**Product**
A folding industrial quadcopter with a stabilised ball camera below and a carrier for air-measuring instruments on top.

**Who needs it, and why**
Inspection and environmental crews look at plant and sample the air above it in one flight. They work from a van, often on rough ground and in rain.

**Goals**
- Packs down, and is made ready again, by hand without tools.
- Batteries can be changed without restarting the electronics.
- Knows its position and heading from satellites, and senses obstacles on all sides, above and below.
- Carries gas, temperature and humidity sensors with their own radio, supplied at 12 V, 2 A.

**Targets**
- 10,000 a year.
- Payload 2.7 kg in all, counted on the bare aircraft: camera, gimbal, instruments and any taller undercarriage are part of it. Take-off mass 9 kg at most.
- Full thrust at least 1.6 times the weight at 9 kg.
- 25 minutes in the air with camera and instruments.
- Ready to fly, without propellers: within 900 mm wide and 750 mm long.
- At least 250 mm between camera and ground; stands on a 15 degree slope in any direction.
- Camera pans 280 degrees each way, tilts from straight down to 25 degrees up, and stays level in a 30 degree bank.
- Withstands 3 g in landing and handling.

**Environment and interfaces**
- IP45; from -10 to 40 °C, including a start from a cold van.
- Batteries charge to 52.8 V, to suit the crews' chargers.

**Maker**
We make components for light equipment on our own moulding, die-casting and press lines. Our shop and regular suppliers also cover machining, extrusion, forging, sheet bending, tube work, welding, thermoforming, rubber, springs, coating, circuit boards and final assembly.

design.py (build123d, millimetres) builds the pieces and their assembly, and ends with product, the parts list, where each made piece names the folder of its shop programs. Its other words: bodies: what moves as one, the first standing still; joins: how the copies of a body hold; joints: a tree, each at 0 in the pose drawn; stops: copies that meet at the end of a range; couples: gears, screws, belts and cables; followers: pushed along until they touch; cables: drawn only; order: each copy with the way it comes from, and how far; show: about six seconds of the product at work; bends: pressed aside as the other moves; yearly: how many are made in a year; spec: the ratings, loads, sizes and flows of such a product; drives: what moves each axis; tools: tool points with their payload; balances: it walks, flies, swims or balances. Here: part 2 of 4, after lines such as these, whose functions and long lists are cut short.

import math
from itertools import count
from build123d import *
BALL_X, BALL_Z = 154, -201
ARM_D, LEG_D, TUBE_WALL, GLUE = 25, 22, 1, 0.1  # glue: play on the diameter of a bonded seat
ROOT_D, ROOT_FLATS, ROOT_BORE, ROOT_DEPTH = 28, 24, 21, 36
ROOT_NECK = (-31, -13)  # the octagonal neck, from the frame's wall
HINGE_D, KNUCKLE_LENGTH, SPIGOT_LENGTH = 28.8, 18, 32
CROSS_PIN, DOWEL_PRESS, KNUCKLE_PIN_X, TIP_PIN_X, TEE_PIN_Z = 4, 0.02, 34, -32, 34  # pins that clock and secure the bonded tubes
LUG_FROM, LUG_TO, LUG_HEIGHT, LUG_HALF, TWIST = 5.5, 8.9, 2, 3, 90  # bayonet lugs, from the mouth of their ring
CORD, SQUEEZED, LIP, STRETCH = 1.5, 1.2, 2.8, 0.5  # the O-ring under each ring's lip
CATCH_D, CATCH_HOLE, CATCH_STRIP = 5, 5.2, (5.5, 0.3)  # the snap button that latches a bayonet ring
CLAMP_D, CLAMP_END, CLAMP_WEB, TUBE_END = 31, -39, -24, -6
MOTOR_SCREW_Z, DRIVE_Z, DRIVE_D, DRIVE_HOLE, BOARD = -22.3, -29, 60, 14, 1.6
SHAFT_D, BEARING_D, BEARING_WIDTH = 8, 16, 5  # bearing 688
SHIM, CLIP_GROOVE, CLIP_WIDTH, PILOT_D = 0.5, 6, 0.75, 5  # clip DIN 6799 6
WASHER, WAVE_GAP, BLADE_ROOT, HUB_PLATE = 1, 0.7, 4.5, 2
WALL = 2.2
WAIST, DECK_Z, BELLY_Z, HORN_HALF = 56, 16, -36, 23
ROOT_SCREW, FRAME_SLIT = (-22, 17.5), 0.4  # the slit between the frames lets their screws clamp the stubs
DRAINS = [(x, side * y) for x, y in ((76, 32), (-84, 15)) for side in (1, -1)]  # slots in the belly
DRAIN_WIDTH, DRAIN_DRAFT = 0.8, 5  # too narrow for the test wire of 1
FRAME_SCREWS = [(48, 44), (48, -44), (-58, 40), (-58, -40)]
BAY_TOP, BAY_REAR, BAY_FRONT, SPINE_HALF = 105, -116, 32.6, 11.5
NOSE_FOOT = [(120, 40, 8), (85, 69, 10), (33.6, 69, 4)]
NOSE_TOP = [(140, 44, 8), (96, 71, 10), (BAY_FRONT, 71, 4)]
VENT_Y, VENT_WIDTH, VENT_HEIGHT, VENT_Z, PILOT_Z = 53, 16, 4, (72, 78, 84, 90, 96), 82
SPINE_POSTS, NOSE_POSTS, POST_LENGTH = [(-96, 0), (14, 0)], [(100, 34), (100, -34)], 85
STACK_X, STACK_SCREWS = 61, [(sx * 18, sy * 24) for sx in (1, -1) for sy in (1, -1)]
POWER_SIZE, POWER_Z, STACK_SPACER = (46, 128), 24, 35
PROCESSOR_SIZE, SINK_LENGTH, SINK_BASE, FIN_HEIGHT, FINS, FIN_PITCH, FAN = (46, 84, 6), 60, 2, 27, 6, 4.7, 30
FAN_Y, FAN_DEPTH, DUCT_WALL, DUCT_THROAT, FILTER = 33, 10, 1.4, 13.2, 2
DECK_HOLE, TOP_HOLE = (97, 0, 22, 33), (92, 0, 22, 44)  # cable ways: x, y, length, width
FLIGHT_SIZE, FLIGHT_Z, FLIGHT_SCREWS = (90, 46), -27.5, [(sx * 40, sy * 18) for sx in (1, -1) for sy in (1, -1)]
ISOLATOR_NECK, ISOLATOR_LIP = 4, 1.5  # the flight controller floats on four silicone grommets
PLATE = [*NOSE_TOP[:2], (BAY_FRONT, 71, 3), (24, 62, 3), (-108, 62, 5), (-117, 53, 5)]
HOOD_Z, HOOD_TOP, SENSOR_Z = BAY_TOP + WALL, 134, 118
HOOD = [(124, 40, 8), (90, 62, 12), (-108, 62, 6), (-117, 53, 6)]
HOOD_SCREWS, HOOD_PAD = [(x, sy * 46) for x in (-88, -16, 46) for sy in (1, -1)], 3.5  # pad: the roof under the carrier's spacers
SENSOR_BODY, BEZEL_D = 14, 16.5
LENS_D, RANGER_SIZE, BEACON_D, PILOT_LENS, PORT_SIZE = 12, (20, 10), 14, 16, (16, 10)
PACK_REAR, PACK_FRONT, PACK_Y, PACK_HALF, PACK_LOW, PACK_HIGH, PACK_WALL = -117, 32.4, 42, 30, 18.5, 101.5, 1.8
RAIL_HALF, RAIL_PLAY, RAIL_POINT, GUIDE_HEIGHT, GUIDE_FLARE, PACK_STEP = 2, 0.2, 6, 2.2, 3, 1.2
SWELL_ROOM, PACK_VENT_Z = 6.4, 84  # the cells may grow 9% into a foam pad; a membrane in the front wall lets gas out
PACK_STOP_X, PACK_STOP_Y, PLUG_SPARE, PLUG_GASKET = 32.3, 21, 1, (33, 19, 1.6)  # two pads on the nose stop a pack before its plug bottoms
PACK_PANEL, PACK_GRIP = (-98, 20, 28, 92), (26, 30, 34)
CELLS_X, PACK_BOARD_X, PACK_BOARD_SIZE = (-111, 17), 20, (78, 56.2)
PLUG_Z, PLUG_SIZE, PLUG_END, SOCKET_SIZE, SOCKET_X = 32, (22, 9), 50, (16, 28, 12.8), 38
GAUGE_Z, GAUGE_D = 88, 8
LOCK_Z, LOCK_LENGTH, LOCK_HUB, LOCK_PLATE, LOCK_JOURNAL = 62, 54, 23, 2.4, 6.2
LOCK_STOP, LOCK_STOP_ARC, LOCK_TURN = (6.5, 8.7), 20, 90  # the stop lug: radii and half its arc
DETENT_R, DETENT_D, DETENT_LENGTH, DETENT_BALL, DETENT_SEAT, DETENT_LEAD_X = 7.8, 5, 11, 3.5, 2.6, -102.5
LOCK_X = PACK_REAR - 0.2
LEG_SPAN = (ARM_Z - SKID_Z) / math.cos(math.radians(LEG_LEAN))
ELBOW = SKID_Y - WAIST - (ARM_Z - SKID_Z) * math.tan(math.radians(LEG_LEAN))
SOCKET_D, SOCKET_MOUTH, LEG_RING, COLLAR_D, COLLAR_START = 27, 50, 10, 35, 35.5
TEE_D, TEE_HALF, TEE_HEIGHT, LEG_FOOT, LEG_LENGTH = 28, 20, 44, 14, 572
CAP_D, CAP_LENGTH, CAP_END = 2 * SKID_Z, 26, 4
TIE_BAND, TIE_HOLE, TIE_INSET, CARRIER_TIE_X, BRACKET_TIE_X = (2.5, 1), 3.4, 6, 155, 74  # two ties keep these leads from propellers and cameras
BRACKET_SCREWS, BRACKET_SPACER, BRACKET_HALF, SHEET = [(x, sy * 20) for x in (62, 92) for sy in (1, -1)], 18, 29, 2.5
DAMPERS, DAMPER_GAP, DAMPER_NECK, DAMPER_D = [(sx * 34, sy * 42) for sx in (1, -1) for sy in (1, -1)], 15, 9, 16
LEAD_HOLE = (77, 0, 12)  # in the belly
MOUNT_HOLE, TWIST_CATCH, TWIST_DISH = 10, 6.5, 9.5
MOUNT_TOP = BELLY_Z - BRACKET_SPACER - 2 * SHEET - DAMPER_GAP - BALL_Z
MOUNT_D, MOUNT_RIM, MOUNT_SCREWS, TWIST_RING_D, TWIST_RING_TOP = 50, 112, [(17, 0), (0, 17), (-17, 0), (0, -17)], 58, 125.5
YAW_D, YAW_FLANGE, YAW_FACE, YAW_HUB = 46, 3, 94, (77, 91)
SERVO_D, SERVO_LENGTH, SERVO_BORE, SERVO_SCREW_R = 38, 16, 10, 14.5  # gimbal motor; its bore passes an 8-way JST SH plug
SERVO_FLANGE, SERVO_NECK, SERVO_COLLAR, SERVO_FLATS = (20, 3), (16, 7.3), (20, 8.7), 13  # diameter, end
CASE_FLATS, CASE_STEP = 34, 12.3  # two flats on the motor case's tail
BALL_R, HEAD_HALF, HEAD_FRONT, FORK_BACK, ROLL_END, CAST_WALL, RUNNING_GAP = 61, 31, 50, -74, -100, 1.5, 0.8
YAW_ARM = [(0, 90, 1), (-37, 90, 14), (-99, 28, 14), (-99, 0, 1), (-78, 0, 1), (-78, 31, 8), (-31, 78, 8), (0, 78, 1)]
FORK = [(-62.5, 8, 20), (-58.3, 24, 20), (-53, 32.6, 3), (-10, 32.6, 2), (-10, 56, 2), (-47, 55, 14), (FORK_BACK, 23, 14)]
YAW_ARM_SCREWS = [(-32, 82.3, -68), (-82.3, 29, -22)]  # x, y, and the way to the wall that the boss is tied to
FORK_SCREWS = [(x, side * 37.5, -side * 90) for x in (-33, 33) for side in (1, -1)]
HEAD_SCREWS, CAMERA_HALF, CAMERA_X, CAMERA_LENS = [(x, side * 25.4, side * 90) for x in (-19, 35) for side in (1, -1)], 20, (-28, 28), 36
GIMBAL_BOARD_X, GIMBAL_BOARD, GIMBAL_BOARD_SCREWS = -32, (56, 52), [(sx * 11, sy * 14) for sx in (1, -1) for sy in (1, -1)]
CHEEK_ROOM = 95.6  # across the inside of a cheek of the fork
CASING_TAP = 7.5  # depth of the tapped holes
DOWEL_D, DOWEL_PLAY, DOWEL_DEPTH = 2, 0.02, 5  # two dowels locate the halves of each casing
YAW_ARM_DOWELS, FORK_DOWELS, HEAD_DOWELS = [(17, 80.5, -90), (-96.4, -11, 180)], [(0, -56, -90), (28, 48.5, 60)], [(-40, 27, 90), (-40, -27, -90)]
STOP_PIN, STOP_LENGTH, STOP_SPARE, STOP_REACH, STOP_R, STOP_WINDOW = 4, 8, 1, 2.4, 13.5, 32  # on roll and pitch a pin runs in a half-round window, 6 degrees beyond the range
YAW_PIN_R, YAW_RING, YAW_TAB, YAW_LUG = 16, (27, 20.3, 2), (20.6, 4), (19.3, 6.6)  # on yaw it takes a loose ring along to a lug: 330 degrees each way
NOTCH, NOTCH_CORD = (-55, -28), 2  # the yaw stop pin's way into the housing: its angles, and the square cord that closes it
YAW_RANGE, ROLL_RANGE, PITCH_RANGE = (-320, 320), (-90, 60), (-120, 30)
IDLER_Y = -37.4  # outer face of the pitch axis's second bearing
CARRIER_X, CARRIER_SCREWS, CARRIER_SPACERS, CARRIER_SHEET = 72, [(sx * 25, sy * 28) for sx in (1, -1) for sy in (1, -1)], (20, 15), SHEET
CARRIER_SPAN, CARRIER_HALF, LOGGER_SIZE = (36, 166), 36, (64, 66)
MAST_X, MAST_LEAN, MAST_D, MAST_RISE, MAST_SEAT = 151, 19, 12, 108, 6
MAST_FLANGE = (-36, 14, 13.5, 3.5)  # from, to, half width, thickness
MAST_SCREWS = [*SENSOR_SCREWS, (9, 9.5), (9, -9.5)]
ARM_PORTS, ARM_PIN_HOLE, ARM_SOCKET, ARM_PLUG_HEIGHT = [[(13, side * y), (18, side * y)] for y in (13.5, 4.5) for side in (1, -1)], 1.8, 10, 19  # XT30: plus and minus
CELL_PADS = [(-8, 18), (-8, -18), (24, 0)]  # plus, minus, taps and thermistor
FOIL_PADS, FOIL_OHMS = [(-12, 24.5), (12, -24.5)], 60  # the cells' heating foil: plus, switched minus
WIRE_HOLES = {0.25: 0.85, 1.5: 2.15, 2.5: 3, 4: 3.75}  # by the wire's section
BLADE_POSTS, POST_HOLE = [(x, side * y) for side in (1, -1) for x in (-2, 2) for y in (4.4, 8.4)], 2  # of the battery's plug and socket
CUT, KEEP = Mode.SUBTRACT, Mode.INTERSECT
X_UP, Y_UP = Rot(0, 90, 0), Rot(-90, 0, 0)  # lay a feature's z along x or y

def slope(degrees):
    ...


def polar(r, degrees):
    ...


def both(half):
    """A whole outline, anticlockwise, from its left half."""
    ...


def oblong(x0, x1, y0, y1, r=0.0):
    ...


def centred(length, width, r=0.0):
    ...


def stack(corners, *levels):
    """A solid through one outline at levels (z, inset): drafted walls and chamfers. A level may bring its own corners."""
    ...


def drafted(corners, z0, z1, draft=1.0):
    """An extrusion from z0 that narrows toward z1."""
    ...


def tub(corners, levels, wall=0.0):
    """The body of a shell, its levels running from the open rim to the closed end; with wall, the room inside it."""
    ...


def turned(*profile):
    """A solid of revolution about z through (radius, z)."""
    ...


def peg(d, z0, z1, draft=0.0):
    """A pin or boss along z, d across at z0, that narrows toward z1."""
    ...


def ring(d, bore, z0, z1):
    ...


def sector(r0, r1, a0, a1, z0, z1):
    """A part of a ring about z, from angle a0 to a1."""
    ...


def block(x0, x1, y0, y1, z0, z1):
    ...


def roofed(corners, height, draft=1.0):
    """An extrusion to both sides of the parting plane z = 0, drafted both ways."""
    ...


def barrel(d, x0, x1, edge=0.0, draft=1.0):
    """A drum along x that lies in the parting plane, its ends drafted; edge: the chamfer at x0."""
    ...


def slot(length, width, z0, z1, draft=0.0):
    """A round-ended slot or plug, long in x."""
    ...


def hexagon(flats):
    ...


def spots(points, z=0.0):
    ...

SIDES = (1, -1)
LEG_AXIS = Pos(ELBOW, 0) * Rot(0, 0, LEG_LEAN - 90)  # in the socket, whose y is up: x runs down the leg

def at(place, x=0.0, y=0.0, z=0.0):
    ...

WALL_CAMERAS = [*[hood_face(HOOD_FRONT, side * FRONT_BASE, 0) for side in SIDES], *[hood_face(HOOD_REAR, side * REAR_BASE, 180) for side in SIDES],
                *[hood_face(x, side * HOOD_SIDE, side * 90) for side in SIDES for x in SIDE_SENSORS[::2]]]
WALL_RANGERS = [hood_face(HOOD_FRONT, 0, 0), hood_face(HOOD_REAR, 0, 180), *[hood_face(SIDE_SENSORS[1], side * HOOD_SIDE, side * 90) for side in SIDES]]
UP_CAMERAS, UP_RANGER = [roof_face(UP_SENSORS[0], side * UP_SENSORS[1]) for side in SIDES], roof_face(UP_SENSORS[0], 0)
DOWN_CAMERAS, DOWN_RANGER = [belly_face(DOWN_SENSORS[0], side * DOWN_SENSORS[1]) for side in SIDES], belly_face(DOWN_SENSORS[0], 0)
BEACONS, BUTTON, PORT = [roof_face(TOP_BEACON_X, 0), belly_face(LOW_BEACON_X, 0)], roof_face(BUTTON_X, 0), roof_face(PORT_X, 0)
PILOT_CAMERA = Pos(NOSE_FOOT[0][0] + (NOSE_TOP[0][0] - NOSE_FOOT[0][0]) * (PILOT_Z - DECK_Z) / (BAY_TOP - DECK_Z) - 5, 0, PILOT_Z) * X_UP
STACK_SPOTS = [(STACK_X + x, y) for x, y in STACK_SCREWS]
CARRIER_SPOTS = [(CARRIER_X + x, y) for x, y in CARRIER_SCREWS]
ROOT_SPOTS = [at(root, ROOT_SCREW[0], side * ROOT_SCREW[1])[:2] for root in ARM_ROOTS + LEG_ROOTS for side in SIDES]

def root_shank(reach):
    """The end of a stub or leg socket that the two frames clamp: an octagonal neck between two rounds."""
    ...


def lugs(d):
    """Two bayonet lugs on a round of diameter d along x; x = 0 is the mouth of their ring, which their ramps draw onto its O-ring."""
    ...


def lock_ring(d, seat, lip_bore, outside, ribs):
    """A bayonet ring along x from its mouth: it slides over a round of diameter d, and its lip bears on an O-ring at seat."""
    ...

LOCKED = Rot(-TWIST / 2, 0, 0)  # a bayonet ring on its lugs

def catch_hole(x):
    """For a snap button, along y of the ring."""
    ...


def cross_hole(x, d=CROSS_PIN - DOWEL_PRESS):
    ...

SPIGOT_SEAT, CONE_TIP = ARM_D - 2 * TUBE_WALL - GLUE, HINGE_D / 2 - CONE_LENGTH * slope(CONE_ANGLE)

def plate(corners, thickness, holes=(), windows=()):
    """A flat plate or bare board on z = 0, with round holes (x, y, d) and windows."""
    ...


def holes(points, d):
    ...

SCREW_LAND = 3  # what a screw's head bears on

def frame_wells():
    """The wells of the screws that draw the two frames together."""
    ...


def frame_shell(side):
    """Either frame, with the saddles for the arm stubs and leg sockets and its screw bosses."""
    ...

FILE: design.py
def lens_hole(d=LENS_D, length=WALL + 2):
    return peg(d + GLUE, -0.6, length)


def ranger_hole():
    return slot(RANGER_SIZE[0] + GLUE, RANGER_SIZE[1] + GLUE, -0.6, WALL + 2)


def camera_rib():
    """Beside a camera in the roof or the belly: it clocks the square body."""
    return drafted(oblong(-5, 5, SENSOR_BODY / 2 + 0.03, SENSOR_BODY / 2 + 1.3), 0.5, -2.5, 0.6)


def cable_way(x, y, length, width, z0, z1):
    return Pos(x, y) * drafted(centred(length, width, 4), z0, z1, 0)


def make_lower_frame():
    floor = BELLY_Z + WALL
    with BuildPart() as frame:
        add(frame_shell(-1))
        add(frame_wells(), mode=CUT)
        with spots(ROOT_SPOTS + FRAME_SCREWS):
            add(peg(3.2, -SCREW_LAND - 1, 2), mode=CUT)
        with spots(FLIGHT_SCREWS):
            add(peg(6, floor - 0.5, FLIGHT_Z - ISOLATOR_LIP, 1))
            add(peg(1.8, FLIGHT_Z - ISOLATOR_LIP, floor - 0.7, 0.6), mode=CUT)
        with spots(BRACKET_SCREWS):
            add(peg(3.4, BELLY_Z - 1, floor + 1), mode=CUT)
        with spots(DRAINS):
            add(slot(6, DRAIN_WIDTH, BELLY_Z, floor + 1, -DRAIN_DRAFT), mode=CUT)
        add([face * camera_rib() for face in DOWN_CAMERAS])
        add([*[face * lens_hole() for face in DOWN_CAMERAS], DOWN_RANGER * ranger_hole(), BEACONS[1] * lens_hole(BEACON_D)], mode=CUT)
        add(Pos(*LEAD_HOLE[:2]) * peg(LEAD_HOLE[2], BELLY_Z - 1, floor + 1), mode=CUT)
    return frame.part


def pack_guides(z0, z1):
    """Two pairs of ribs between which the batteries' rails run, flared at the rear."""
    ribs = []
    for side in SIDES:
        near, far = RAIL_HALF + RAIL_PLAY, RAIL_HALF + RAIL_PLAY + 1.6
        corners = [(22, far, 0), (-90, far, 0), (-102, far + GUIDE_FLARE, 0), (-102, near + GUIDE_FLARE, 0), (-90, near, 0), (22, near, 0)]
        rib = drafted(corners if side > 0 else [(x, -y, r) for x, y, r in reversed(corners)], z0, z1, 1)
        ribs += [Pos(0, pack * PACK_Y) * rib for pack in SIDES]
    return ribs


def make_upper_frame():
    with BuildPart() as frame:
        add(frame_shell(1))
        split(bisect_by=Plane.XY.offset(FRAME_SLIT))
        with spots(FRAME_SCREWS):
            add(peg(5.8, FRAME_SLIT, 0, 3))
        with spots(ROOT_SPOTS + FRAME_SCREWS):
            add(peg(2.45, 0, 11.8, 0.55), mode=CUT)
        add(pack_guides(DECK_Z - 0.3, DECK_Z + GUIDE_HEIGHT))
        with spots(SPINE_POSTS + NOSE_POSTS + STACK_SPOTS):
            add(peg(3.4, DECK_Z - WALL - 0.5, DECK_Z + 1), mode=CUT)
        add(cable_way(*DECK_HOLE, DECK_Z - WALL - 0.5, DECK_Z + 1), mode=CUT)
    return frame.part


# ================================================================ battery bay, nose and hood
SPINE, SPINE_LEVELS = oblong(BAY_REAR, BAY_FRONT - 0.2, -SPINE_HALF, SPINE_HALF, 3), [(BAY_TOP, 0), (DECK_Z, 0.9)]
NOSE_LEVELS = [(BAY_TOP, 0, both(NOSE_TOP)), (DECK_Z, 0, both(NOSE_FOOT))]
HOOD_LEVELS = [(HOOD_Z, 0), (HOOD_TOP - 6, 0.6), (HOOD_TOP, 6.6)]
POST_Z = BAY_TOP - POST_LENGTH
LOCK = Pos(LOCK_X, 0, LOCK_Z) * Rot(0, -90, 0)  # z runs rearward along the lock's axis, x up
LOCK_REACH, DETENT = LOCK_PLATE + WAVE_GAP, LOCK * Pos(-DETENT_R, 0)
DETENT_LIFT = (DETENT_BALL - math.sqrt(DETENT_BALL ** 2 - DETENT_SEAT ** 2)) / 2


def post_pads(points):
    return [Pos(x, y) * peg(8, DECK_Z + 1, POST_Z, 2) for x, y in points]


def make_spine():
    with BuildPart() as spine:
        add(tub(SPINE, SPINE_LEVELS))
        add(LOCK * stack(centred(24, 15, 3), (-2.4, 0), (0, 0.1)))
        add(tub(SPINE, SPINE_LEVELS, WALL), mode=CUT)
        add(post_pads(SPINE_POSTS))
        with spots(SPINE_POSTS):
            add(peg(3.4, POST_Z + 1, DECK_Z - 1, 0.6), mode=CUT)
        add(LOCK * peg(LOCK_JOURNAL, -0.5, LOCK_REACH, 0.6))
        add(LOCK * sector(*LOCK_STOP, -LOCK_STOP_ARC, LOCK_STOP_ARC, -0.5, LOCK_PLATE - 0.2))
        add(DETENT * peg(DETENT_D + 0.15, 0, -5, 0.55), mode=CUT)
        add(LOCK * peg(2.45, LOCK_REACH + 1, -5, 0.55), mode=CUT)
    return spine.part


def lock_bar_body(wall=0.0):
    levels = [(8, 0), (0, 0.3)] if not wall else [(9, wall), (LOCK_PLATE, wall + 0.25)]
    half = LOCK_LENGTH / 2
    return stack([(LOCK_HUB / 2, 7, 8), (6, half, 4), (-6, half, 4), (-LOCK_HUB / 2, 7, 8), (-LOCK_HUB / 2, -7, 8), (-6, -half, 4), (6, -half, 4), (LOCK_HUB / 2, -7, 8)], *levels)


def make_lock_bar():
    with BuildPart() as bar:
        add(lock_bar_body())
        add(lock_bar_body(1.6), mode=CUT)
        add(peg(LOCK_JOURNAL + 0.25, -1, 4), mode=CUT)
        add(Pos(-DETENT_R, 0) * peg(DETENT_SEAT, -1, LOCK_PLATE + 0.5), mode=CUT)
        add(sector(LOCK_STOP[0] - 0.25, LOCK_STOP[1] + 0.25, -LOCK_TURN - LOCK_STOP_ARC - 0.5, LOCK_STOP_ARC + 0.5, -1, LOCK_PLATE + 0.5), mode=CUT)
    return bar.part


def nose_front_windows():
    vents = [Pos(0, side * VENT_Y, z) * X_UP * Rot(0, 0, 90) * slot(VENT_WIDTH - 0.4, VENT_HEIGHT - 0.4, 97, 141, -0.55) for side in SIDES for z in VENT_Z]
    return [*vents, PILOT_CAMERA * peg(PILOT_LENS + GLUE, -0.5, 12)]


def nose_rear_windows():
    return [Pos(0, side * PACK_Y, PLUG_Z) * X_UP * drafted(centred(PLUG_SIZE[1] + 1.6, PLUG_SIZE[0] + 1.6, 1.5), BAY_FRONT - 1, BAY_FRONT + 4.5, 3) for side in SIDES]


def make_nose_shell():
    with BuildPart() as nose:
        add(tub(None, NOSE_LEVELS))
        add(tub(None, NOSE_LEVELS, WALL), mode=CUT)
        add(post_pads(NOSE_POSTS))
        with spots(STACK_SPOTS):
            add(peg(7.2, DECK_Z + 1, POWER_Z, 1))
        with spots(NOSE_POSTS + STACK_SPOTS):
            add(peg(3.5, POWER_Z + 1, DECK_Z - 1, 0.6), mode=CUT)
        add(cable_way(*DECK_HOLE, DECK_Z - 1, DECK_Z + WALL + 1), mode=CUT)
        with Locations(*[Pos(0, pack * PACK_Y + side * PACK_STOP_Y, PLUG_Z) * X_UP for pack in SIDES for side in SIDES]):
            add(drafted(centred(12, 3, 1), BAY_FRONT + 1.5, PACK_STOP_X, 3))
        add(nose_front_windows() + nose_rear_windows(), mode=CUT)
    return nose.part


def make_top_plate():
    with BuildPart() as top:
        add(stack(both(PLATE), (BAY_TOP, 0), (HOOD_Z, 0.15)))
        add(stack(both(HOOD), (HOOD_Z - 0.5, WALL + 0.2), (HOOD_Z + 2, WALL + 0.3)).cut(stack(both(HOOD), (HOOD_Z - 1, WALL + 1.6), (HOOD_Z + 3, WALL + 1.5))))
        add(stack(both(NOSE_TOP), (BAY_TOP + 0.5, WALL + 0.4), (BAY_TOP - 2, WALL + 0.9)).cut(stack(both(NOSE_TOP), (BAY_TOP + 1, WALL + 2.2), (BAY_TOP - 3, WALL + 2))))
        add(pack_guides(BAY_TOP + 0.3, BAY_TOP - GUIDE_HEIGHT))
        with spots(HOOD_SCREWS):
            add(peg(6.2, HOOD_Z - 0.5, HOOD_Z + 8, 1))
            add(peg(2.45, HOOD_Z + 8, HOOD_Z - 0.6, 0.55), mode=CUT)
        with spots(SPINE_POSTS + NOSE_POSTS):
            add(peg(3.4, BAY_TOP - 1, HOOD_Z + 1), mode=CUT)
        add([cable_way(*TOP_HOLE, BAY_TOP - 1, HOOD_Z + 1), Pos(DETENT_LEAD_X, 0) * peg(5, BAY_TOP - 1, HOOD_Z + 1)], mode=CUT)
    return top.part


HOOD_SEAT = HOOD_Z + 8 + 2.2


def hood_wells():
    return [Pos(x, y) * peg(6, HOOD_SEAT, HOOD_TOP + 1, -0.6) for x, y in HOOD_SCREWS]


def make_sensor_hood():
    with BuildPart() as ribs:  # one beside each camera in the walls clocks its square body
        with Locations(*WALL_CAMERAS):
            add(Y_UP * drafted(oblong(SENSOR_BODY / 2 - 0.03, SENSOR_BODY / 2 + 1.3, -1.2, 3), HOOD_TOP - SENSOR_Z, -4, 0.55))
        add(tub(both(HOOD), HOOD_LEVELS, WALL / 2), mode=KEEP)
    with BuildPart() as hood:
        add(tub(both(HOOD), HOOD_LEVELS))
        add([face * peg(BEZEL_D, 1.8, 3.7, 25) for face in WALL_CAMERAS])
        add(tub(both(HOOD), HOOD_LEVELS, WALL), mode=CUT)
        add([*ribs.solids(), *[face * camera_rib() for face in UP_CAMERAS]])
        with spots(HOOD_SCREWS):
            add(peg(9, HOOD_Z + 8, HOOD_TOP - 1, -0.6))
            add(peg(3.2, HOOD_Z, HOOD_SEAT + 1), mode=CUT)
        add(hood_wells(), mode=CUT)
        add([face * lens_hole() for face in WALL_CAMERAS + UP_CAMERAS + [BUTTON]] + [face * ranger_hole() for face in WALL_RANGERS + [UP_RANGER]], mode=CUT)
        add([BEACONS[0] * lens_hole(BEACON_D), PORT * slot(PORT_SIZE[0] + GLUE, PORT_SIZE[1] + GLUE, -0.6, WALL + 1)], mode=CUT)
        with spots(CARRIER_SPOTS):
            add(peg(15, HOOD_TOP - WALL + 0.3, HOOD_TOP - HOOD_PAD, 45))
            add(peg(3.4, HOOD_TOP - HOOD_PAD - 1, HOOD_TOP + 1, -0.6), mode=CUT)
    return hood.part


SINK = [(-PROCESSOR_SIZE[0] / 2, 0), (PROCESSOR_SIZE[0] / 2, 0), (PROCESSOR_SIZE[0] / 2, SINK_BASE),
        *[(FIN_PITCH * ((FINS - 1) / 2 - k) + half, SINK_BASE + high) for k in range(FINS) for half, high in ((0.8, 0), (0.6, FIN_HEIGHT), (-0.6, FIN_HEIGHT), (-0.8, 0))],
        (-PROCESSOR_SIZE[0] / 2, SINK_BASE)]


def make_heat_sink():
    with BuildPart() as sink:
        with BuildSketch(Plane.XZ):
            Polygon(*SINK, align=None)
        extrude(amount=SINK_LENGTH / 2, both=True)
        with spots(STACK_SCREWS):
            add(peg(3.4, -1, SINK_BASE + 1), mode=CUT)
    return sink.part


DUCT_Z = POWER_Z + BOARD + STACK_SPACER + PROCESSOR_SIZE[2] + SINK_BASE
DUCT_LEG = (VENT_Y - VENT_WIDTH / 2 - 2, VENT_Y + VENT_WIDTH / 2 + 2)
FAN_LEAD = Pos(STACK_X + FAN / 2, FAN_Y + FAN_DEPTH / 2, DUCT_Z + 2.5) * X_UP


def duct_outline(ends=(NOSE_TOP[0][0], NOSE_TOP[0][0])):
    """In by the left vent, through fan and fins, out by the right vent; ends: how far the inner and the outer wall of each leg run forward."""
    throat, wide, (inner, outer) = DUCT_THROAT + DUCT_WALL, FAN / 2 + 0.4 + DUCT_WALL, DUCT_LEG
    return both([(STACK_X + throat, 28, 1), (STACK_X + wide, 31, 1), (STACK_X + wide, inner, 1), (ends[0], inner, 0.5), (ends[1], outer, 0.5), (STACK_X - wide, outer, 14),
                 (STACK_X - wide, 31, 1), (STACK_X - throat, 28, 1)])


def duct_body(wall=0.0):
    return tub(duct_outline(), [(DUCT_Z, 0), (DUCT_Z + FAN + GLUE + DUCT_WALL, 0.35)], wall)


def make_air_duct():
    """It keeps the cooling air, and what rain comes with it, apart from the boards"""
    with BuildPart() as duct:
        add(duct_body())
        with Locations(*[(STACK_X, side * STACK_SCREWS[0][1]) for side in SIDES]):
            add(drafted(centred(PROCESSOR_SIZE[0] - 2, 7.4, 3), DUCT_Z, DUCT_Z + DUCT_WALL))
        add(duct_body(DUCT_WALL), mode=CUT)
        add(tub(None, NOSE_LEVELS, WALL + FILTER), mode=KEEP)
        add(Pos(*at(FAN_LEAD)[:2]) * drafted(centred(6, 1.9), DUCT_Z, DUCT_Z + 3.4, 2), mode=CUT)
        with spots(STACK_SPOTS):
            add(peg(3.4, DUCT_Z, DUCT_Z + DUCT_WALL), mode=CUT)
    return duct.part


DUCT_FLOOR = [(x, SINK_LENGTH / 2 + 0.1 if y < DUCT_LEG[0] else y, r) for x, y, r in duct_outline((122.5, 93.8))[1:7]]  # under each leg; between them the sink is the floor


def make_duct_floor():
    return plate(DUCT_FLOOR, SINK_BASE)


SOCKET_PLACES, PLUG_PLACE = [(SOCKET_X + SOCKET_SIZE[0] / 2 - STACK_X, side * PACK_Y) for side in SIDES], (PLUG_Z - (PACK_LOW + PACK_HIGH) / 2, 0)


def post_holes(places):
    return holes([(x + along, y + across) for x, y in places for along, across in BLADE_POSTS], POST_HOLE)


LEADS = {"power": holes([pin for pins in ARM_PORTS for pin in pins], ARM_PIN_HOLE) + post_holes(SOCKET_PLACES),
         "pack": holes(CELL_PADS[:2], WIRE_HOLES[4]) + holes(FOIL_PADS, WIRE_HOLES[0.25]) + post_holes([PLUG_PLACE])}
BOARDS = {"power": (centred(*POWER_SIZE, 4), holes(STACK_SCREWS, 3.2)), "flight": (centred(*FLIGHT_SIZE, 3), holes(FLIGHT_SCREWS, ISOLATOR_NECK)),
          "pack": (centred(*PACK_BOARD_SIZE, 4), []), "gimbal": (centred(*GIMBAL_BOARD, 8), holes(GIMBAL_BOARD_SCREWS, 2.2)),
          "logger": (centred(*LOGGER_SIZE, 3), holes(CARRIER_SCREWS, 3.2))}


def bare_board(name):
    return plate(BOARDS[name][0], BOARD, BOARDS[name][1] + LEADS.get(name, []))


def make_power_board():
    return bare_board("power")


def make_flight_controller():
    return bare_board("flight")


def make_pack_board():
    return bare_board("pack")


def make_gimbal_board():
    return bare_board("gimbal")


def make_logger_board():
    return bare_board("logger")


# ================================================================ batteries: x forward, y up, z across
PACK = oblong(PACK_REAR, PACK_FRONT, PACK_LOW, PACK_HIGH, 4.5)
PACK_MID, CELLS_TOP = (PACK_LOW + PACK_HIGH) / 2, PACK_HIGH - PACK_WALL - SWELL_ROOM


def pack_body(side, wall=0.0):
    return tub(PACK, [(0, 0), (side * (PACK_HALF - 3), 0.35), (side * PACK_HALF, 3.35)], wall)


def pack_openings():
    """For plug, charge gauge and vent, half in each shell."""
    return [Pos(PACK_FRONT, PLUG_Z) * roofed(centred(8, PLUG_SIZE[1] + 0.6), PLUG_SIZE[0] / 2 + 0.1), Pos(PACK_REAR, GAUGE_Z) * barrel(GAUGE_D + GLUE, -1, 3, draft=3),
            Pos(PACK_FRONT, PACK_VENT_Z) * barrel(GAUGE_D + GLUE, -3, 1, draft=3)]


def pack_step(side):
    """The tongue of the left shell, which locates the halves and is the shear joint of their weld; or its recess in the right one."""
    if side > 0:
        return stack(PACK, (-1, 0.9), (PACK_STEP + 0.2, 0.94))
    gaps = [block(x - 3, x + 3, z - 5.2, z + 5.2, 0, 3) for x, z in ((PACK_FRONT, PLUG_Z), (PACK_REAR, GAUGE_Z), (PACK_FRONT, PACK_VENT_Z))]
    return stack(PACK, (-0.5, 0.92), (PACK_STEP, 0.95)).cut(stack(PACK, (-1, PACK_WALL + 0.02), (2, PACK_WALL - 0.02)), *gaps)


def pack_half(side):
    floor = PACK_HALF - PACK_WALL
    with BuildPart() as half:
        add(pack_body(side))
        add(stack(None, *[(side * z, z * slope(1), oblong(PACK_REAR + 6, PACK_FRONT - 6 - back, DECK_Z + 0.05, BAY_TOP - 0.3, 2)) for z, back in ((0, 0), (0.8, 0), (RAIL_HALF, RAIL_POINT))]))
        add([drafted(oblong(PACK_REAR - 0.5, PACK_REAR + 1, z - 1, z + 1, 0.6), 0, side * (PACK_HALF - 8), 0.75) for z in PACK_GRIP])
        add(drafted(oblong(*PACK_PANEL, 5), side * PACK_HALF, side * (PACK_HALF - 0.3), 45), mode=CUT)
        add(pack_body(side, PACK_WALL), mode=CUT)
        for x in (PACK_BOARD_X - 0.7, PACK_BOARD_X + BOARD + 0.7):
            add(drafted(oblong(x - 0.65, x + 0.65, PACK_LOW + 1, PACK_HIGH - 1), side * (floor - 1), side * (floor - 2), 1))
            add(drafted(oblong(x - 0.65, x + 0.65, PACK_LOW + 3, PACK_HIGH - 3), side * (floor + 0.5), side * (floor - 1), 0))
        add(pack_step(side), mode=CUT if side > 0 else Mode.ADD)
        add(pack_openings(), mode=CUT)
    return half.part


def make_battery_right():
    return pack_half(1)


def make_battery_left():
    return pack_half(-1)


# ================================================================ legs
LEG_TOP = LEG_SPAN - LEG_FOOT - LEG_LENGTH
COLLAR_SEAT = SOCKET_MOUTH + LEG_RING + SQUEEZED - COLLAR_START
COLLAR_BORE = (SOCKET_D, COLLAR_SEAT, LEG_D + 0.3)
KEY_HALF, DOG_WIDTHS, DOG_LENGTH, LEG_PLAY = 2.5, (11, 8), 4, 0.1  # two unlike pairs of dogs take the leg's twist, 15 N m in a landing on one skid's tip
LEG_CATCH = SOCKET_MOUTH + LEG_RING / 2


def elbow_bore():
    return (LEG_AXIS * X_UP * peg(LEG_D - 2.4, LEG_TOP + 1, -20, 1.2)).intersect(block(0.5, 60, -60, ROOT_D / 2 - 2.2, -20, 20)).solid()


def root_pockets():
    """They core out the socket's root from both sides, between the places that the frames grip."""
    spans = ((ROOT_NECK[0] + 1.2, ROOT_NECK[1] - 2.6), (ROOT_NECK[1] + 0.6, -WALL - 0.4))
    recess = [(0.6, 10, 1.5), (0.6, -11.5, 1.5), (ELBOW - 1, -11.5, 1.5), (ELBOW - 6, 10, 1.5)]  # in the cheeks
    return [*[drafted(oblong(*span, -half, half, 2), side * ROOT_D / 2, side * 1.5, 2) for span, half in zip(spans, (8, 9)) for side in SIDES],
            *[drafted(oblong(3.5 - WAIST, 1.5 - ROOT_DEPTH, -7, 7, 2), side * (ROOT_D / 2 + 0.5), side * 1.5, 2) for side in SIDES],
            *[drafted(recess, side * 16, side * 2.5, 2).cut(LEG_AXIS * X_UP * peg(LEG_D + 2, -30, 30)) for side in SIDES]]


def key_slots():
    return [LEG_AXIS * X_UP * Rot(0, 0, 90 * k) * drafted(centred(SOCKET_D + 2, width + 0.3), SOCKET_MOUTH + 1, SOCKET_MOUTH - DOG_LENGTH - 0.3, 1.5) for k, width in enumerate(DOG_WIDTHS)]


def make_leg_socket():
    low = [(*at(LEG_AXIS, 33, side * 15.5)[:2], 3) for side in (-1, 1)]
    cheek = [(1, 14.6, 2), (1, -14.6, 2), (*at(LEG_AXIS, 11, -15.5)[:2], 2), *low, (*at(LEG_AXIS, -9, 15.5)[:2], 7)]
    with BuildPart() as socket:
        add(root_shank(6))
        add(roofed(oblong(-ROOT_DEPTH, 10, -ROOT_D, ROOT_D), ROOT_D), mode=KEEP)
        add(barrel(SPIGOT_SEAT, 0.5 - WAIST, 1 - ROOT_DEPTH, 0.6))  # the cross tube on the two spigots takes the legs' bending off the frames
        add(stack(cheek, (-15, 6.5), (-8, 0.2), (0, 0), (8, 0.2), (15, 6.5)))
        add(stack(None, *[(z, 0, oblong(1.5 + abs(z) / 30, end, 10.6 + abs(z) / 50, 13.8 - abs(z) / 50)) for z, end in ((-28, 5), (0, ELBOW + 2), (28, 5))]))  # gussets to the hull
        add(LEG_AXIS * X_UP * turned((0, 20), (SOCKET_D / 2, 20), (SOCKET_D / 2, SOCKET_MOUTH - 0.5), (SOCKET_D / 2 - 0.5, SOCKET_MOUTH), (0, SOCKET_MOUTH)))
        with Locations(LEG_AXIS * Pos(COLLAR_START, 0)):
            add(lugs(SOCKET_D))
        add([*root_pockets(), elbow_bore(), LEG_AXIS * X_UP * peg(LEG_D + LEG_PLAY, LEG_TOP, SOCKET_MOUTH + 1)], mode=CUT)
        add(key_slots(), mode=CUT)
    return socket.part


def leg_ring_moulding():
    with BuildPart() as part:
        add(peg(SOCKET_D - 0.1, 0, -DOG_LENGTH, 1.5))
        with BuildPart(mode=KEEP):
            add([Rot(0, 0, 90 * k) * drafted(centred(SOCKET_D + 2, width), 0, -DOG_LENGTH, 1.5) for k, width in enumerate(DOG_WIDTHS)])
        add(peg(SOCKET_D, 0, LEG_RING, 0.6))
        add(peg(LEG_D + GLUE + 0.22, -DOG_LENGTH, LEG_RING, 0.55), mode=CUT)
    return part.part


def make_leg_ring():
    with BuildPart() as part:
        add(leg_ring_moulding())
        add(X_UP.inverse() * LOCKED * catch_hole(LEG_CATCH - SOCKET_MOUTH), mode=CUT)
    return part.part


def collar_moulding():
    return lock_ring(*COLLAR_BORE, COLLAR_D, 8)


def make_leg_collar():
    with BuildPart() as collar:
        add(collar_moulding())
        add(catch_hole(LEG_CATCH - COLLAR_START), mode=CUT)
    return collar.part


def tee_bores(more=0.0):
    skid = [Rot(0, side * 90, 0) * peg(LEG_D + GLUE + more, 0, TEE_HALF + 1, -0.55) for side in SIDES]
    return [*skid, turned((0, 5), (8.8, 5), (9, LEG_FOOT), ((LEG_D + GLUE) / 2, LEG_FOOT), ((LEG_D + GLUE) / 2 + 0.3, TEE_HEIGHT + 1), (0, TEE_HEIGHT + 1))]


def tee_moulding():
    r = TEE_D / 2
    with BuildPart() as tee:
        add(X_UP * turned((0, -TEE_HALF), (r - 1.2, -TEE_HALF), (r, -TEE_HALF + 3), (r, TEE_HALF - 3), (r - 1.2, TEE_HALF), (0, TEE_HALF)))
        add(turned((0, 0), (r - 0.4, 0), (r - 0.4, TEE_HEIGHT - 2), (r - 1.2, TEE_HEIGHT), (0, TEE_HEIGHT)))
        add(Rot(90, 0, 0) * roofed([(TEE_HALF - 1, 12, 0), (r - 1, 28, 0), (1 - r, 28, 0), (1 - TEE_HALF, 12, 0)], 1.5, 3))  # webs
        add(tee_bores(), mode=CUT)
    return tee.part


def make_skid_tee():
    with BuildPart() as tee:
        add(tee_moulding())
        add(Pos(0, 0, TEE_PIN_Z) * Y_UP * cross_hole(0), mode=CUT)
    return tee.part

def make_skid_cap():
    with BuildPart() as cap:
        add(peg(CAP_D, CAP_END - CAP_LENGTH, CAP_END, 0.6))
        fillet(cap.edges().filter_by(GeomType.CIRCLE).sort_by(Axis.Z)[-1], 5)
        add(turned((0, 0), (LEG_D / 2 - 0.2, 0), (LEG_D / 2 - 0.05, CAP_END - CAP_LENGTH + 1), (LEG_D / 2 + 0.8, CAP_END - CAP_LENGTH), (0, CAP_END - CAP_LENGTH)), mode=CUT)
    return cap.part


# ================================================================ gimbal
DAMPER_X, DAMPER_Y = DAMPERS[0]
BRACKET = both([(DAMPER_X + 12, DAMPER_Y + 12, 11), (-DAMPER_X - 9, DAMPER_Y + 12, 11), (BRACKET_SCREWS[2][0] - BALL_X - 4, BRACKET_HALF, 10), (BRACKET_SCREWS[0][0] - BALL_X - 9, BRACKET_HALF, 8)])
BRACKET_HOLES = [*holes(DAMPERS, DAMPER_NECK), *[(x - BALL_X, y, 3.4) for x, y in BRACKET_SCREWS], (BRACKET_TIE_X - BALL_X, TIE_INSET - BRACKET_HALF, TIE_HOLE)]
BRACKET_WINDOWS = [centred(2 * DAMPER_X + 2, 2 * DAMPER_Y - 22, 10), oblong(BRACKET_SCREWS[0][0] - BALL_X + 3, -DAMPER_X - 14, -11, 11, 6)]
DAMPER_PLATE = both([(DAMPER_X + 11, 0.7 * DAMPER_Y, 10), (DAMPER_X + 11, DAMPER_Y + 11, 10), (DAMPER_X - 12, DAMPER_Y + 11, 8), (8, 30, 8), (-8, 30, 8),
                     (12 - DAMPER_X, DAMPER_Y + 11, 8), (-DAMPER_X - 11, DAMPER_Y + 11, 10)][1:])
DAMPER_PLATE_HOLES = [*holes(DAMPERS, DAMPER_NECK), *holes(MOUNT_SCREWS, 3.2), (0, 0, 12)]


def make_gimbal_bracket():
    return plate(BRACKET, SHEET, BRACKET_HOLES, BRACKET_WINDOWS)


def make_damper_plate():
    return plate(DAMPER_PLATE, SHEET, DAMPER_PLATE_HOLES)


def damper_bore():
    end = DAMPER_GAP / 2 + SHEET + 3
    return turned((0, -end), (2.8, -end), (2.8, -6), (4.1, -3), (4.1, 3), (2.8, 6), (2.8, end), (0, end))


def make_damper():
    neck, half = DAMPER_NECK / 2, DAMPER_GAP / 2
    end = [(6, half), (neck, half), (neck, half + SHEET), (6, half + SHEET), (6, half + SHEET + 0.6), (4.2, half + SHEET + 2.2), (0, half + SHEET + 2.2)]
    with BuildPart() as damper:
        with BuildSketch(Plane.XZ):
            with BuildLine():
                Polyline(*end, *[(r, -z) for r, z in reversed(end)])
                ThreePointArc((6, -half), (DAMPER_D / 2, 0), (6, half))
            make_face()
        revolve(axis=Axis.Z)
        add(damper_bore(), mode=CUT)
    return damper.part


MOUNT_PARTING = TWIST_RING_TOP - LUG_TO
TWIST_SEAT = TWIST_RING_TOP - MOUNT_RIM + YAW_FLANGE + SQUEEZED
TWIST_BORE = (MOUNT_D, TWIST_SEAT, YAW_D + 0.3)
TWIST_AXIS = Pos(0, 0, TWIST_RING_TOP) * X_UP  # x runs down from the twist ring's mouth


def mount_room(wall):
    return peg(MOUNT_D - 2 * wall, MOUNT_RIM - 1, MOUNT_TOP - wall, 1)


def mount_moulding():
    r = MOUNT_D / 2
    with BuildPart() as mount:
        add(turned((0, MOUNT_RIM), (r - 0.5, MOUNT_RIM), (r - 0.05, MOUNT_RIM + 0.5), (r, MOUNT_PARTING), (r - 0.12, MOUNT_TOP), (0, MOUNT_TOP)))
        with Locations(TWIST_AXIS):
            add(lugs(MOUNT_D))
        add(mount_room(WALL), mode=CUT)
        with spots(MOUNT_SCREWS):
            add(peg(6.2, MOUNT_TOP - 1, MOUNT_TOP - 8, 1))
            add(peg(2.45, MOUNT_TOP, MOUNT_TOP - 9, 0.55), mode=CUT)
        add(peg(MOUNT_HOLE, MOUNT_TOP - 3, MOUNT_TOP + 1), mode=CUT)
        add(Pos(0, r - 1) * drafted(centred(2 * KEY_HALF + 0.3, 5), MOUNT_RIM - 0.5, MOUNT_RIM + 2.3, 1.5), mode=CUT)
    return mount.part


def make_payload_mount():
    with BuildPart() as mount:
        add(mount_moulding())
        add(TWIST_AXIS * LOCKED * catch_hole(TWIST_CATCH), mode=CUT)
    return mount.part


def twist_ring_moulding():
    return lock_ring(*TWIST_BORE, TWIST_RING_D, 20)


def make_twist_ring():
    with BuildPart() as part:
        add(twist_ring_moulding())
        add(catch_hole(TWIST_CATCH), mode=CUT)
        add(Pos(TWIST_CATCH, TWIST_RING_D / 2) * Y_UP * peg(TWIST_DISH, 0, -3, 45), mode=CUT)  # a dish for the finger
    return part.part


SERVO_SCREWS = [polar(SERVO_SCREW_R, 90 * k) for k in range(4)]


def yaw_room(wall):
    return peg(YAW_D - 2 * wall, YAW_HUB[1] - 1, MOUNT_RIM - wall, 0.6)


def make_yaw_housing():
    r, flange, low = YAW_D / 2, MOUNT_RIM - YAW_FLANGE, YAW_HUB[1] + RUNNING_GAP
    with BuildPart() as housing:
        add(turned((0, MOUNT_RIM), (MOUNT_D / 2 - 0.1, MOUNT_RIM), (MOUNT_D / 2, flange), (r, flange), (r - 0.2, low), (0, low)))
        add(yaw_room(MOUNT_RIM - YAW_FACE - SERVO_LENGTH), mode=CUT)
        add(Pos(0, MOUNT_D / 2 - 1.5) * drafted(centred(2 * KEY_HALF, 2.2), MOUNT_RIM - 0.5, MOUNT_RIM + 2, 1.5))
        add(drafted(oblong(YAW_LUG[0], r - 1.5, -YAW_LUG[1] / 2, YAW_LUG[1] / 2), low, YAW_FACE + SERVO_LENGTH + 0.5, -0.55))
        add(sector(r - 3, r + 1, *NOTCH, low - 1, low + NOTCH_CORD), mode=CUT)  # the stop pin comes in by this notch
        with spots(SERVO_SCREWS):
            add(peg(2.9, flange, MOUNT_RIM + 1), mode=CUT)
        add(peg(SERVO_BORE + 2, flange, MOUNT_RIM + 1), mode=CUT)
    return housing.part


def stop_ring_outline():
    """A round with one tab along x."""
    r, (reach, width), lead = YAW_RING[0] / 2, YAW_TAB, 20
    arc = (180 - lead) / 2
    root = (r - width / 2 * math.sin(math.radians(lead))) / math.cos(math.radians(lead))
    return both([(reach, width / 2, 0.5), (root, width / 2, 0.5), *[(*polar(r / math.cos(math.radians(arc / 2)), lead + arc * k), r - 0.05) for k in (0.5, 1.5)]])


def make_stop_ring():
    return plate(stop_ring_outline(), YAW_RING[2], [(0, 0, YAW_RING[1])])


def neck_seat():
    """Along x from a gimbal motor's face: the seat of its neck, with two flats that carry the torque."""
    return (X_UP * peg(SERVO_NECK[0] + GLUE, 1, SERVO_NECK[1] + 1)).intersect(block(0, 12, -12, 12, -(SERVO_FLATS + GLUE) / 2, (SERVO_FLATS + GLUE) / 2)).solid()


def cross_rib(x0, x1, half):
    """A rib across the x axis that runs out to the shell, thicker at its root."""
    return roofed(oblong(x0, x1, -half, half), BALL_R, -0.6)


def neck_boss():
    return cross_rib(SERVO_FLANGE[1] + 1, SERVO_NECK[1] - 0.3, SERVO_COLLAR[0] / 2)


def stop_boss(near, far):
    """It widens a neck's boss in the lower half, for the stop pin."""
    return drafted(oblong(SERVO_FLANGE[1] + 1, SERVO_NECK[1] - 0.5, near, far), 0, -BALL_R, -0.6)


def stop_hole(place, fit=-DOWEL_PRESS, spare=STOP_SPARE):
    return place * peg(STOP_PIN + fit, -spare, STOP_LENGTH)


def stop_window(face, side):
    """Along x: one half of the opening round a motor's flange is wider, and the other half's joint face stops the pin."""
    return (X_UP * peg(STOP_WINDOW, face, face + SERVO_FLANGE[1])).split(Plane.XY, Keep.TOP if side > 0 else Keep.BOTTOM)


def casing_wells(points):
    return [Pos(x, y) * peg(5, -SCREW_LAND, -BALL_R - 2, -0.8) for x, y, _ in points]


def casing_casting(side, bodies, screws, dowels, ribs, seats):
    """One half of a die-cast gimbal member, parted at z = 0. The screws go in from the lower half."""
    with BuildPart() as fittings:
        add(ribs)
        for r, bosses in ((2.7 if side > 0 else 3.9, screws), (2.1, dowels)):
            with Locations(*[Pos(x, y) * Rot(0, 0, heading) for x, y, heading in bosses]):
                add(drafted([(7, r, 0), (-r, r, r - 0.05), (-r, -r, r - 0.05), (7, -r, 0)], 0, side * BALL_R, -0.8))
        with BuildPart(mode=KEEP):
            add(bodies(CAST_WALL / 2))
    with BuildPart() as half:
        add(bodies())
        add(bodies(CAST_WALL), mode=CUT)
        add(fittings.part)
        split(bisect_by=Plane.XY, keep=Keep.TOP if side > 0 else Keep.BOTTOM)
        add(seats, mode=CUT)
        if side < 0:
            with spots(screws):
                add(peg(2.9, 1, -SCREW_LAND - 1), mode=CUT)
            add(casing_wells(screws), mode=CUT)
    return half.part


def casing(side, features, stop=None):
    """The half with its tapped holes, and with the reamed ones for dowels and stop pin."""
    with BuildPart() as half:
        add(casing_casting(side, *features))
        if side > 0:
            with spots(features[1]):
                add(peg(2.5, 0, CASING_TAP), mode=CUT)
        with spots(features[2]):
            add(peg(DOWEL_D + DOWEL_PLAY, 0, side * DOWEL_DEPTH), mode=CUT)
        if stop:
            add(stop_hole(stop), mode=CUT)
    return half.part


def web(corners, half, edge, wall):
    """A beam about the parting plane, with chamfered edges; with wall, the room inside it."""
    levels = [(half - edge - wall * 0.4, wall + 0.2), (half - wall, edge + wall * 0.4 + 0.2)]
    return stack(corners, *[(-z, inset) for z, inset in reversed(levels)], (0, wall), *levels)


ROLL_FACE = FORK_BACK - SERVO_FLANGE[1]
PITCH_FACE = HEAD_HALF + SERVO_FLANGE[1]
UPRIGHT = Rot(0, 0, 90)  # lays a feature's x along y
STOP_SUNK = STOP_LENGTH - STOP_REACH  # each stop pin's z runs from its inner end toward the motor
YAW_STOP = Pos(YAW_PIN_R, YAW_HUB[1] - STOP_SUNK) * Y_UP
ROLL_STOP = Rot(-sum(ROLL_RANGE) / 2, 0, 0) * Pos(FORK_BACK + STOP_SUNK, -STOP_R) * Rot(0, -90, 0)
PITCH_STOP = Rot(0, sum(PITCH_RANGE) / 2, 0) * Pos(0, HEAD_HALF - STOP_SUNK, -STOP_R) * Y_UP


def yaw_arm_bodies(wall=0.0):
    """x forward, y up, z across."""
    return [web(YAW_ARM, 12, 3, wall), UPRIGHT * barrel(YAW_D - 2 * wall, YAW_HUB[0] + wall, YAW_HUB[1] - wall, 3 - wall * 0.6),
            barrel(SERVO_D + 2 * CAST_WALL + 1 - 2 * wall, ROLL_END + wall, FORK_BACK - RUNNING_GAP - wall, 4 - wall * 0.6)]


def case_ribs(face, half):
    """Along x: two saddles round a gimbal motor's case, whose face is at x = face and looks along +x."""
    return [cross_rib(face - x - 0.7, face - x + 0.7, half) for x in (6, SERVO_LENGTH - 2.5)]


def case_seat(face):
    tail = (X_UP * peg(SERVO_D + GLUE, face - SERVO_LENGTH - 0.4, face - 8)).intersect(block(face - 20, face, -20, 20, -(CASE_FLATS + GLUE) / 2, (CASE_FLATS + GLUE) / 2)).solid()
    return [barrel(SERVO_D + GLUE, face - CASE_STEP - 0.3, face + 0.2, draft=0.6), tail, X_UP * peg(SERVO_FLANGE[0] + 1, face - 1, face + SERVO_FLANGE[1])]


def yaw_arm_features():
    yaw = Pos(0, YAW_FACE) * Rot(0, 0, -90)
    ribs = [yaw * neck_boss(), yaw * Pos(0, YAW_PIN_R) * cross_rib(SERVO_FLANGE[1] + 1, SERVO_NECK[1] - 0.5, 7), *case_ribs(ROLL_FACE, SERVO_D / 2 + 2)]
    seats = [yaw * neck_seat(), stop_hole(YAW_STOP, GLUE / 2, 0), *case_seat(ROLL_FACE), stop_window(ROLL_FACE, 1)]
    return yaw_arm_bodies, YAW_ARM_SCREWS, YAW_ARM_DOWELS, ribs, seats


def make_yaw_arm_right():
    return casing(1, yaw_arm_features())


def make_yaw_arm_left():
    return casing(-1, yaw_arm_features())


def ball_part(corners, wall, pole_tilt=0):
    return Solid.make_sphere(BALL_R - wall).rotate(Axis.X, pole_tilt).intersect(stack(corners, (-BALL_R - 2, wall + 0.95), (0, wall), (BALL_R + 2, wall + 0.95))).solid()


def fork_bodies(wall=0.0):
    cheek = ball_part(oblong(-70, 70, HEAD_HALF + RUNNING_GAP, BALL_R - 1), wall)
    if wall == CAST_WALL:  # no knife edge on the die's core
        cheek = cheek.intersect(Y_UP * Rot(0, 0, 90) * peg(CHEEK_ROOM, 0, BALL_R)).solid()
    back = [*[(x, -y, r) for x, y, r in reversed(FORK[:4])], *FORK, *[(x, -y, r) for x, y, r in reversed(FORK[4:])]]
    return [cheek, cheek.mirror(Plane.XZ), web(back, 13, 2, wall)]


def fork_features():
    pitch, roll = Rot(0, 0, -90), Pos(ROLL_FACE, 0)
    ribs = [roll * neck_boss(), roll * stop_boss(-17, -9), *[pitch * rib for rib in case_ribs(-PITCH_FACE, 22)], UPRIGHT * cross_rib(IDLER_Y - 1.3, -HEAD_HALF - 2, 10)]
    seats = [roll * neck_seat(), *[pitch * seat for seat in case_seat(-PITCH_FACE)], UPRIGHT * barrel(BEARING_D + GLUE, IDLER_Y - 0.15, -HEAD_HALF),
             Y_UP * peg(BEARING_D - 3, IDLER_Y - 3, -HEAD_HALF), pitch * stop_window(-PITCH_FACE, -1)]
    return fork_bodies, FORK_SCREWS, FORK_DOWELS, ribs, seats


def make_fork_upper():
    return casing(1, fork_features())


def make_fork_lower():
    return casing(-1, fork_features(), ROLL_STOP)


def head_bodies(wall=0.0):
    return [ball_part(oblong(-70, HEAD_FRONT, -HEAD_HALF, HEAD_HALF), wall, 90)]


CAMERA_SECTION = [(*corner, 0) for corner in ((20, 9), (9, 20), (-9, 20), (-20, 9), (-20, -9), (-9, -20), (9, -20), (20, -9))]


def head_features():
    pitch = Pos(0, PITCH_FACE) * Rot(0, 0, -90)
    cradle = [*CAMERA_SECTION[:2], (0, CAMERA_HALF + 0.3, 0), *CAMERA_SECTION[2:6], (0, -CAMERA_HALF - 0.3, 0), *CAMERA_SECTION[6:]]
    ribs = [pitch * neck_boss(), pitch * stop_boss(9, 13.2), UPRIGHT * cross_rib(-CAMERA_HALF - 3, -CAMERA_HALF - 1.4, 7), cross_rib(17, 18.4, HEAD_HALF)]
    seats = [pitch * neck_seat(), Y_UP * peg(SHAFT_D + GLUE, -HEAD_HALF - 1, -CAMERA_HALF), X_UP * stack(cradle, (14, -GLUE / 2), (22, -GLUE / 2)),
             X_UP * peg(CAMERA_LENS + GLUE, HEAD_FRONT - 4, HEAD_FRONT + 1)]
    return head_bodies, HEAD_SCREWS, HEAD_DOWELS, ribs, seats


def make_head_upper():
    return casing(1, head_features())


def make_head_lower():
    return casing(-1, head_features(), PITCH_STOP)


# ================================================================ instrument carrier
CARRIER = oblong(*CARRIER_SPAN, -CARRIER_HALF, CARRIER_HALF, 6)
CARRIER_HOLES = [*holes(CARRIER_SPOTS, 3.4), *[(MAST_X + x, y, 3.4) for x, y in MAST_SCREWS], (CARRIER_TIE_X, TIE_INSET - CARRIER_HALF, TIE_HOLE)]
CARRIER_WINDOWS = [oblong(CARRIER_X - 16, CARRIER_X + 16, -18, 18, 6)]
MAST_AXIS = Rot(0, -MAST_LEAN, 0)


def make_carrier_plate():
    return plate(CARRIER, CARRIER_SHEET, CARRIER_HOLES, CARRIER_WINDOWS)


def make_mast_foot():
    rear, front, half, thick = MAST_FLANGE
    lean = thick * slope(MAST_LEAN)
    with BuildPart() as foot:
        add(MAST_AXIS * peg(MAST_D + 5, -4, MAST_SEAT + 16, 1))
        split(bisect_by=Plane.XY.offset(1))
        add(stack(None, (0, 0, oblong(rear, front, -half, half, 4)), (thick, 0.15, oblong(rear - lean, front - lean, -half, half, 4))))
        add(MAST_AXIS * turned((0, -4), (4.2, -4), (4.4, MAST_SEAT), ((MAST_D + GLUE) / 2, MAST_SEAT), ((MAST_D + GLUE) / 2 + 0.17, MAST_SEAT + 17), (0, MAST_SEAT + 17)), mode=CUT)
        with spots(MAST_SCREWS):
            add(peg(3.4, -1, thick + 1), mode=CUT)
    return foot.part


# ================================================================ bought parts
def shape(*solids, less=()):
    with BuildPart() as part:
        add(list(solids))
        if less:
            add(list(less), mode=CUT)
    return part.part


def shank(d, length, point=0.12):
    return turned((0, 0), (d / 2, 0), (d / 2, point * d - length), (d * (0.38 if point < 0.5 else 0.1), -length), (0, -length))


def make_button_screw(d, length):
    """ISO 7380."""
    head, high, key = {2.5: (4.7, 1.4, 1.5), 3: (5.7, 1.65, 2), 4: (7.6, 2.2, 2.5)}[d]
    dome = turned((0, 0), (head / 2, 0), (head / 2, 0.15 * high), (0.45 * head, 0.42 * high), (0.35 * head, 0.76 * high), (0.21 * head, high), (0, high))
    return shape(dome, shank(d, length), less=[drafted(hexagon(key), 0.4 * high, high, 0)])


def make_cap_screw(d, length):
    """ISO 4762."""
    head, key = {2: (3.8, 1.5), 2.5: (4.5, 2), 3: (5.5, 2.5)}[d]
    return shape(turned((0, 0), (head / 2, 0), (head / 2, 0.9 * d), (head / 2 - 0.08 * d, d), (0, d)), shank(d, length), less=[drafted(hexagon(key), 0.45 * d, d, 0)])


def make_tapping_screw(d, length):
    head, high = 1.9 * d, 0.83 * d
    pan = turned((0, 0), (head / 2, 0), (head / 2, 0.58 * high), (0.32 * head, high), (0, high))
    return shape(pan, shank(d, length, 0.8), less=[Rot(0, 0, turn) * drafted(centred(0.5 * head, 0.12 * head), 0.5 * high, high, 0) for turn in (0, 90)])


def make_dowel(d, length):
    return shape(turned((0, 0), (0.4 * d, 0), (d / 2, 0.1 * d), (d / 2, length - 0.1 * d), (0.4 * d, length), (0, length)))


def make_washer(d, bore, thickness):
    return shape(ring(d, bore, 0, thickness))


def make_lock_nut():
    return shape(drafted(hexagon(5.5), 0, 2.4, 0), peg(5.2, 2.4, 4, 14), less=[peg(3, -1, 5)])


def make_o_ring(bore, cord=CORD):
    return shape(Solid.make_torus((bore + cord) / 2, cord / 2))


def make_clip():
    """DIN 6799, for a groove of 6."""
    return shape(ring(12, CLIP_GROOVE, 0, 0.7), less=[drafted([(7, 2.9, 0), (0, 2.6, 0), (0, -2.6, 0), (7, -2.9, 0)], -1, 1, 0)])


def make_bearing_inner():
    return shape(ring(10.6, SHAFT_D, 0, BEARING_WIDTH))


def make_bearing_outer():
    r = BEARING_D / 2
    return shape(turned((5.5, 0), (r - 0.3, 0), (r, 0.3), (r, BEARING_WIDTH - 0.3), (r - 0.3, BEARING_WIDTH), (5.5, BEARING_WIDTH)))


def make_tube(d, length):
    return shape(ring(d, d - 2 * TUBE_WALL, 0, length))


def make_arm_tube(length, tilts=(0,)):
    """Cut and drilled. A rear one has a hole for the left and one for the right hinge's lean."""
    inner = [Rot(tilt, 0, 0) * cross_hole(KNUCKLE_PIN_X - length, CROSS_PIN + 0.05) for tilt in tilts]
    return shape(X_UP * ring(ARM_D, ARM_D - 2 * TUBE_WALL, KNUCKLE_LENGTH - length, TUBE_END), less=[*inner, cross_hole(TIP_PIN_X, CROSS_PIN + 0.05)])


def make_leg_tube():
    """Cut and drilled: the snap button clocks the ring at its top, a pin the tee at its foot."""
    return shape(X_UP * ring(LEG_D, LEG_D - 2 * TUBE_WALL, LEG_TOP, LEG_TOP + LEG_LENGTH), less=[LOCKED * catch_hole(LEG_CATCH), Y_UP * cross_hole(LEG_SPAN - TEE_PIN_Z, CROSS_PIN + 0.05)])


def snap_button(foot, tip):
    return Y_UP * turned((0, foot), (CATCH_D / 2, foot), (CATCH_D / 2, tip - 1.8), (1.9, tip - 0.7), (0.9, tip), (0, tip))


def make_leg_catch():
    """A hairpin of spring strip as it sits in the tube, with its button along y."""
    (width, thick), r, length = CATCH_STRIP, 9.6, 30
    return shape(slot(2 * length, 2 * r, -width / 2, width / 2), snap_button(r - thick, COLLAR_D / 2 - 0.5),
                 less=[slot(2 * (length - thick), 2 * (r - thick), -width, width), block(-length - 1, -3.5, -r - 1, r + 1, -width, width)])


def make_payload_catch():
    """An open ring of spring strip about x as it sits in the mount, with its button along y."""
    (width, thick), r = CATCH_STRIP, MOUNT_D / 2 - WALL - 0.2
    return shape(X_UP * sector(r - thick, r, 80, 340, -width / 2, width / 2), snap_button(r - thick + 0.05, TWIST_RING_D / 2 - 0.7))


def make_detent_body():
    return shape(peg(DETENT_D, -DETENT_LENGTH, -0.1), less=[peg(DETENT_BALL + 0.1, -DETENT_BALL - 0.05, 0)])


def make_detent_ball():
    r = DETENT_BALL / 2
    return shape(Pos(0, 0, DETENT_LIFT - r) * Solid.make_sphere(r, angle1=0), peg(DETENT_BALL, DETENT_LIFT - DETENT_BALL, DETENT_LIFT - r))


def make_isolator():
    top = BOARD + ISOLATOR_LIP
    return shape(turned((1.2, -ISOLATOR_LIP), (3.2, -ISOLATOR_LIP), (3.2, 0), (ISOLATOR_NECK / 2, 0), (ISOLATOR_NECK / 2, BOARD), (3.2, BOARD), (3.2, top - 0.6), (2.4, top), (1.2, top)))


def make_module(length, width, high):
    return shape(drafted(centred(length, width, 2), 0, -high, 0))


def make_plug_gasket():
    width, high, thick = PLUG_GASKET
    return shape(drafted(centred(high, width, 3), 0, thick, 0), less=[drafted(centred(PLUG_SIZE[1] + 2, PLUG_SIZE[0] + 2, 1.5), 0, thick, 0)])


def make_swell_pad():
    return shape(block(CELLS_X[0] + 6, CELLS_X[1] - 6, CELLS_TOP, CELLS_TOP + SWELL_ROOM, -20, 20))


def make_pack_vent():
    return shape(peg(GAUGE_D, -2.1, -0.2), peg(GAUGE_D + 4, -4, -2.1), less=[peg(GAUGE_D - 3, -1, 0)])
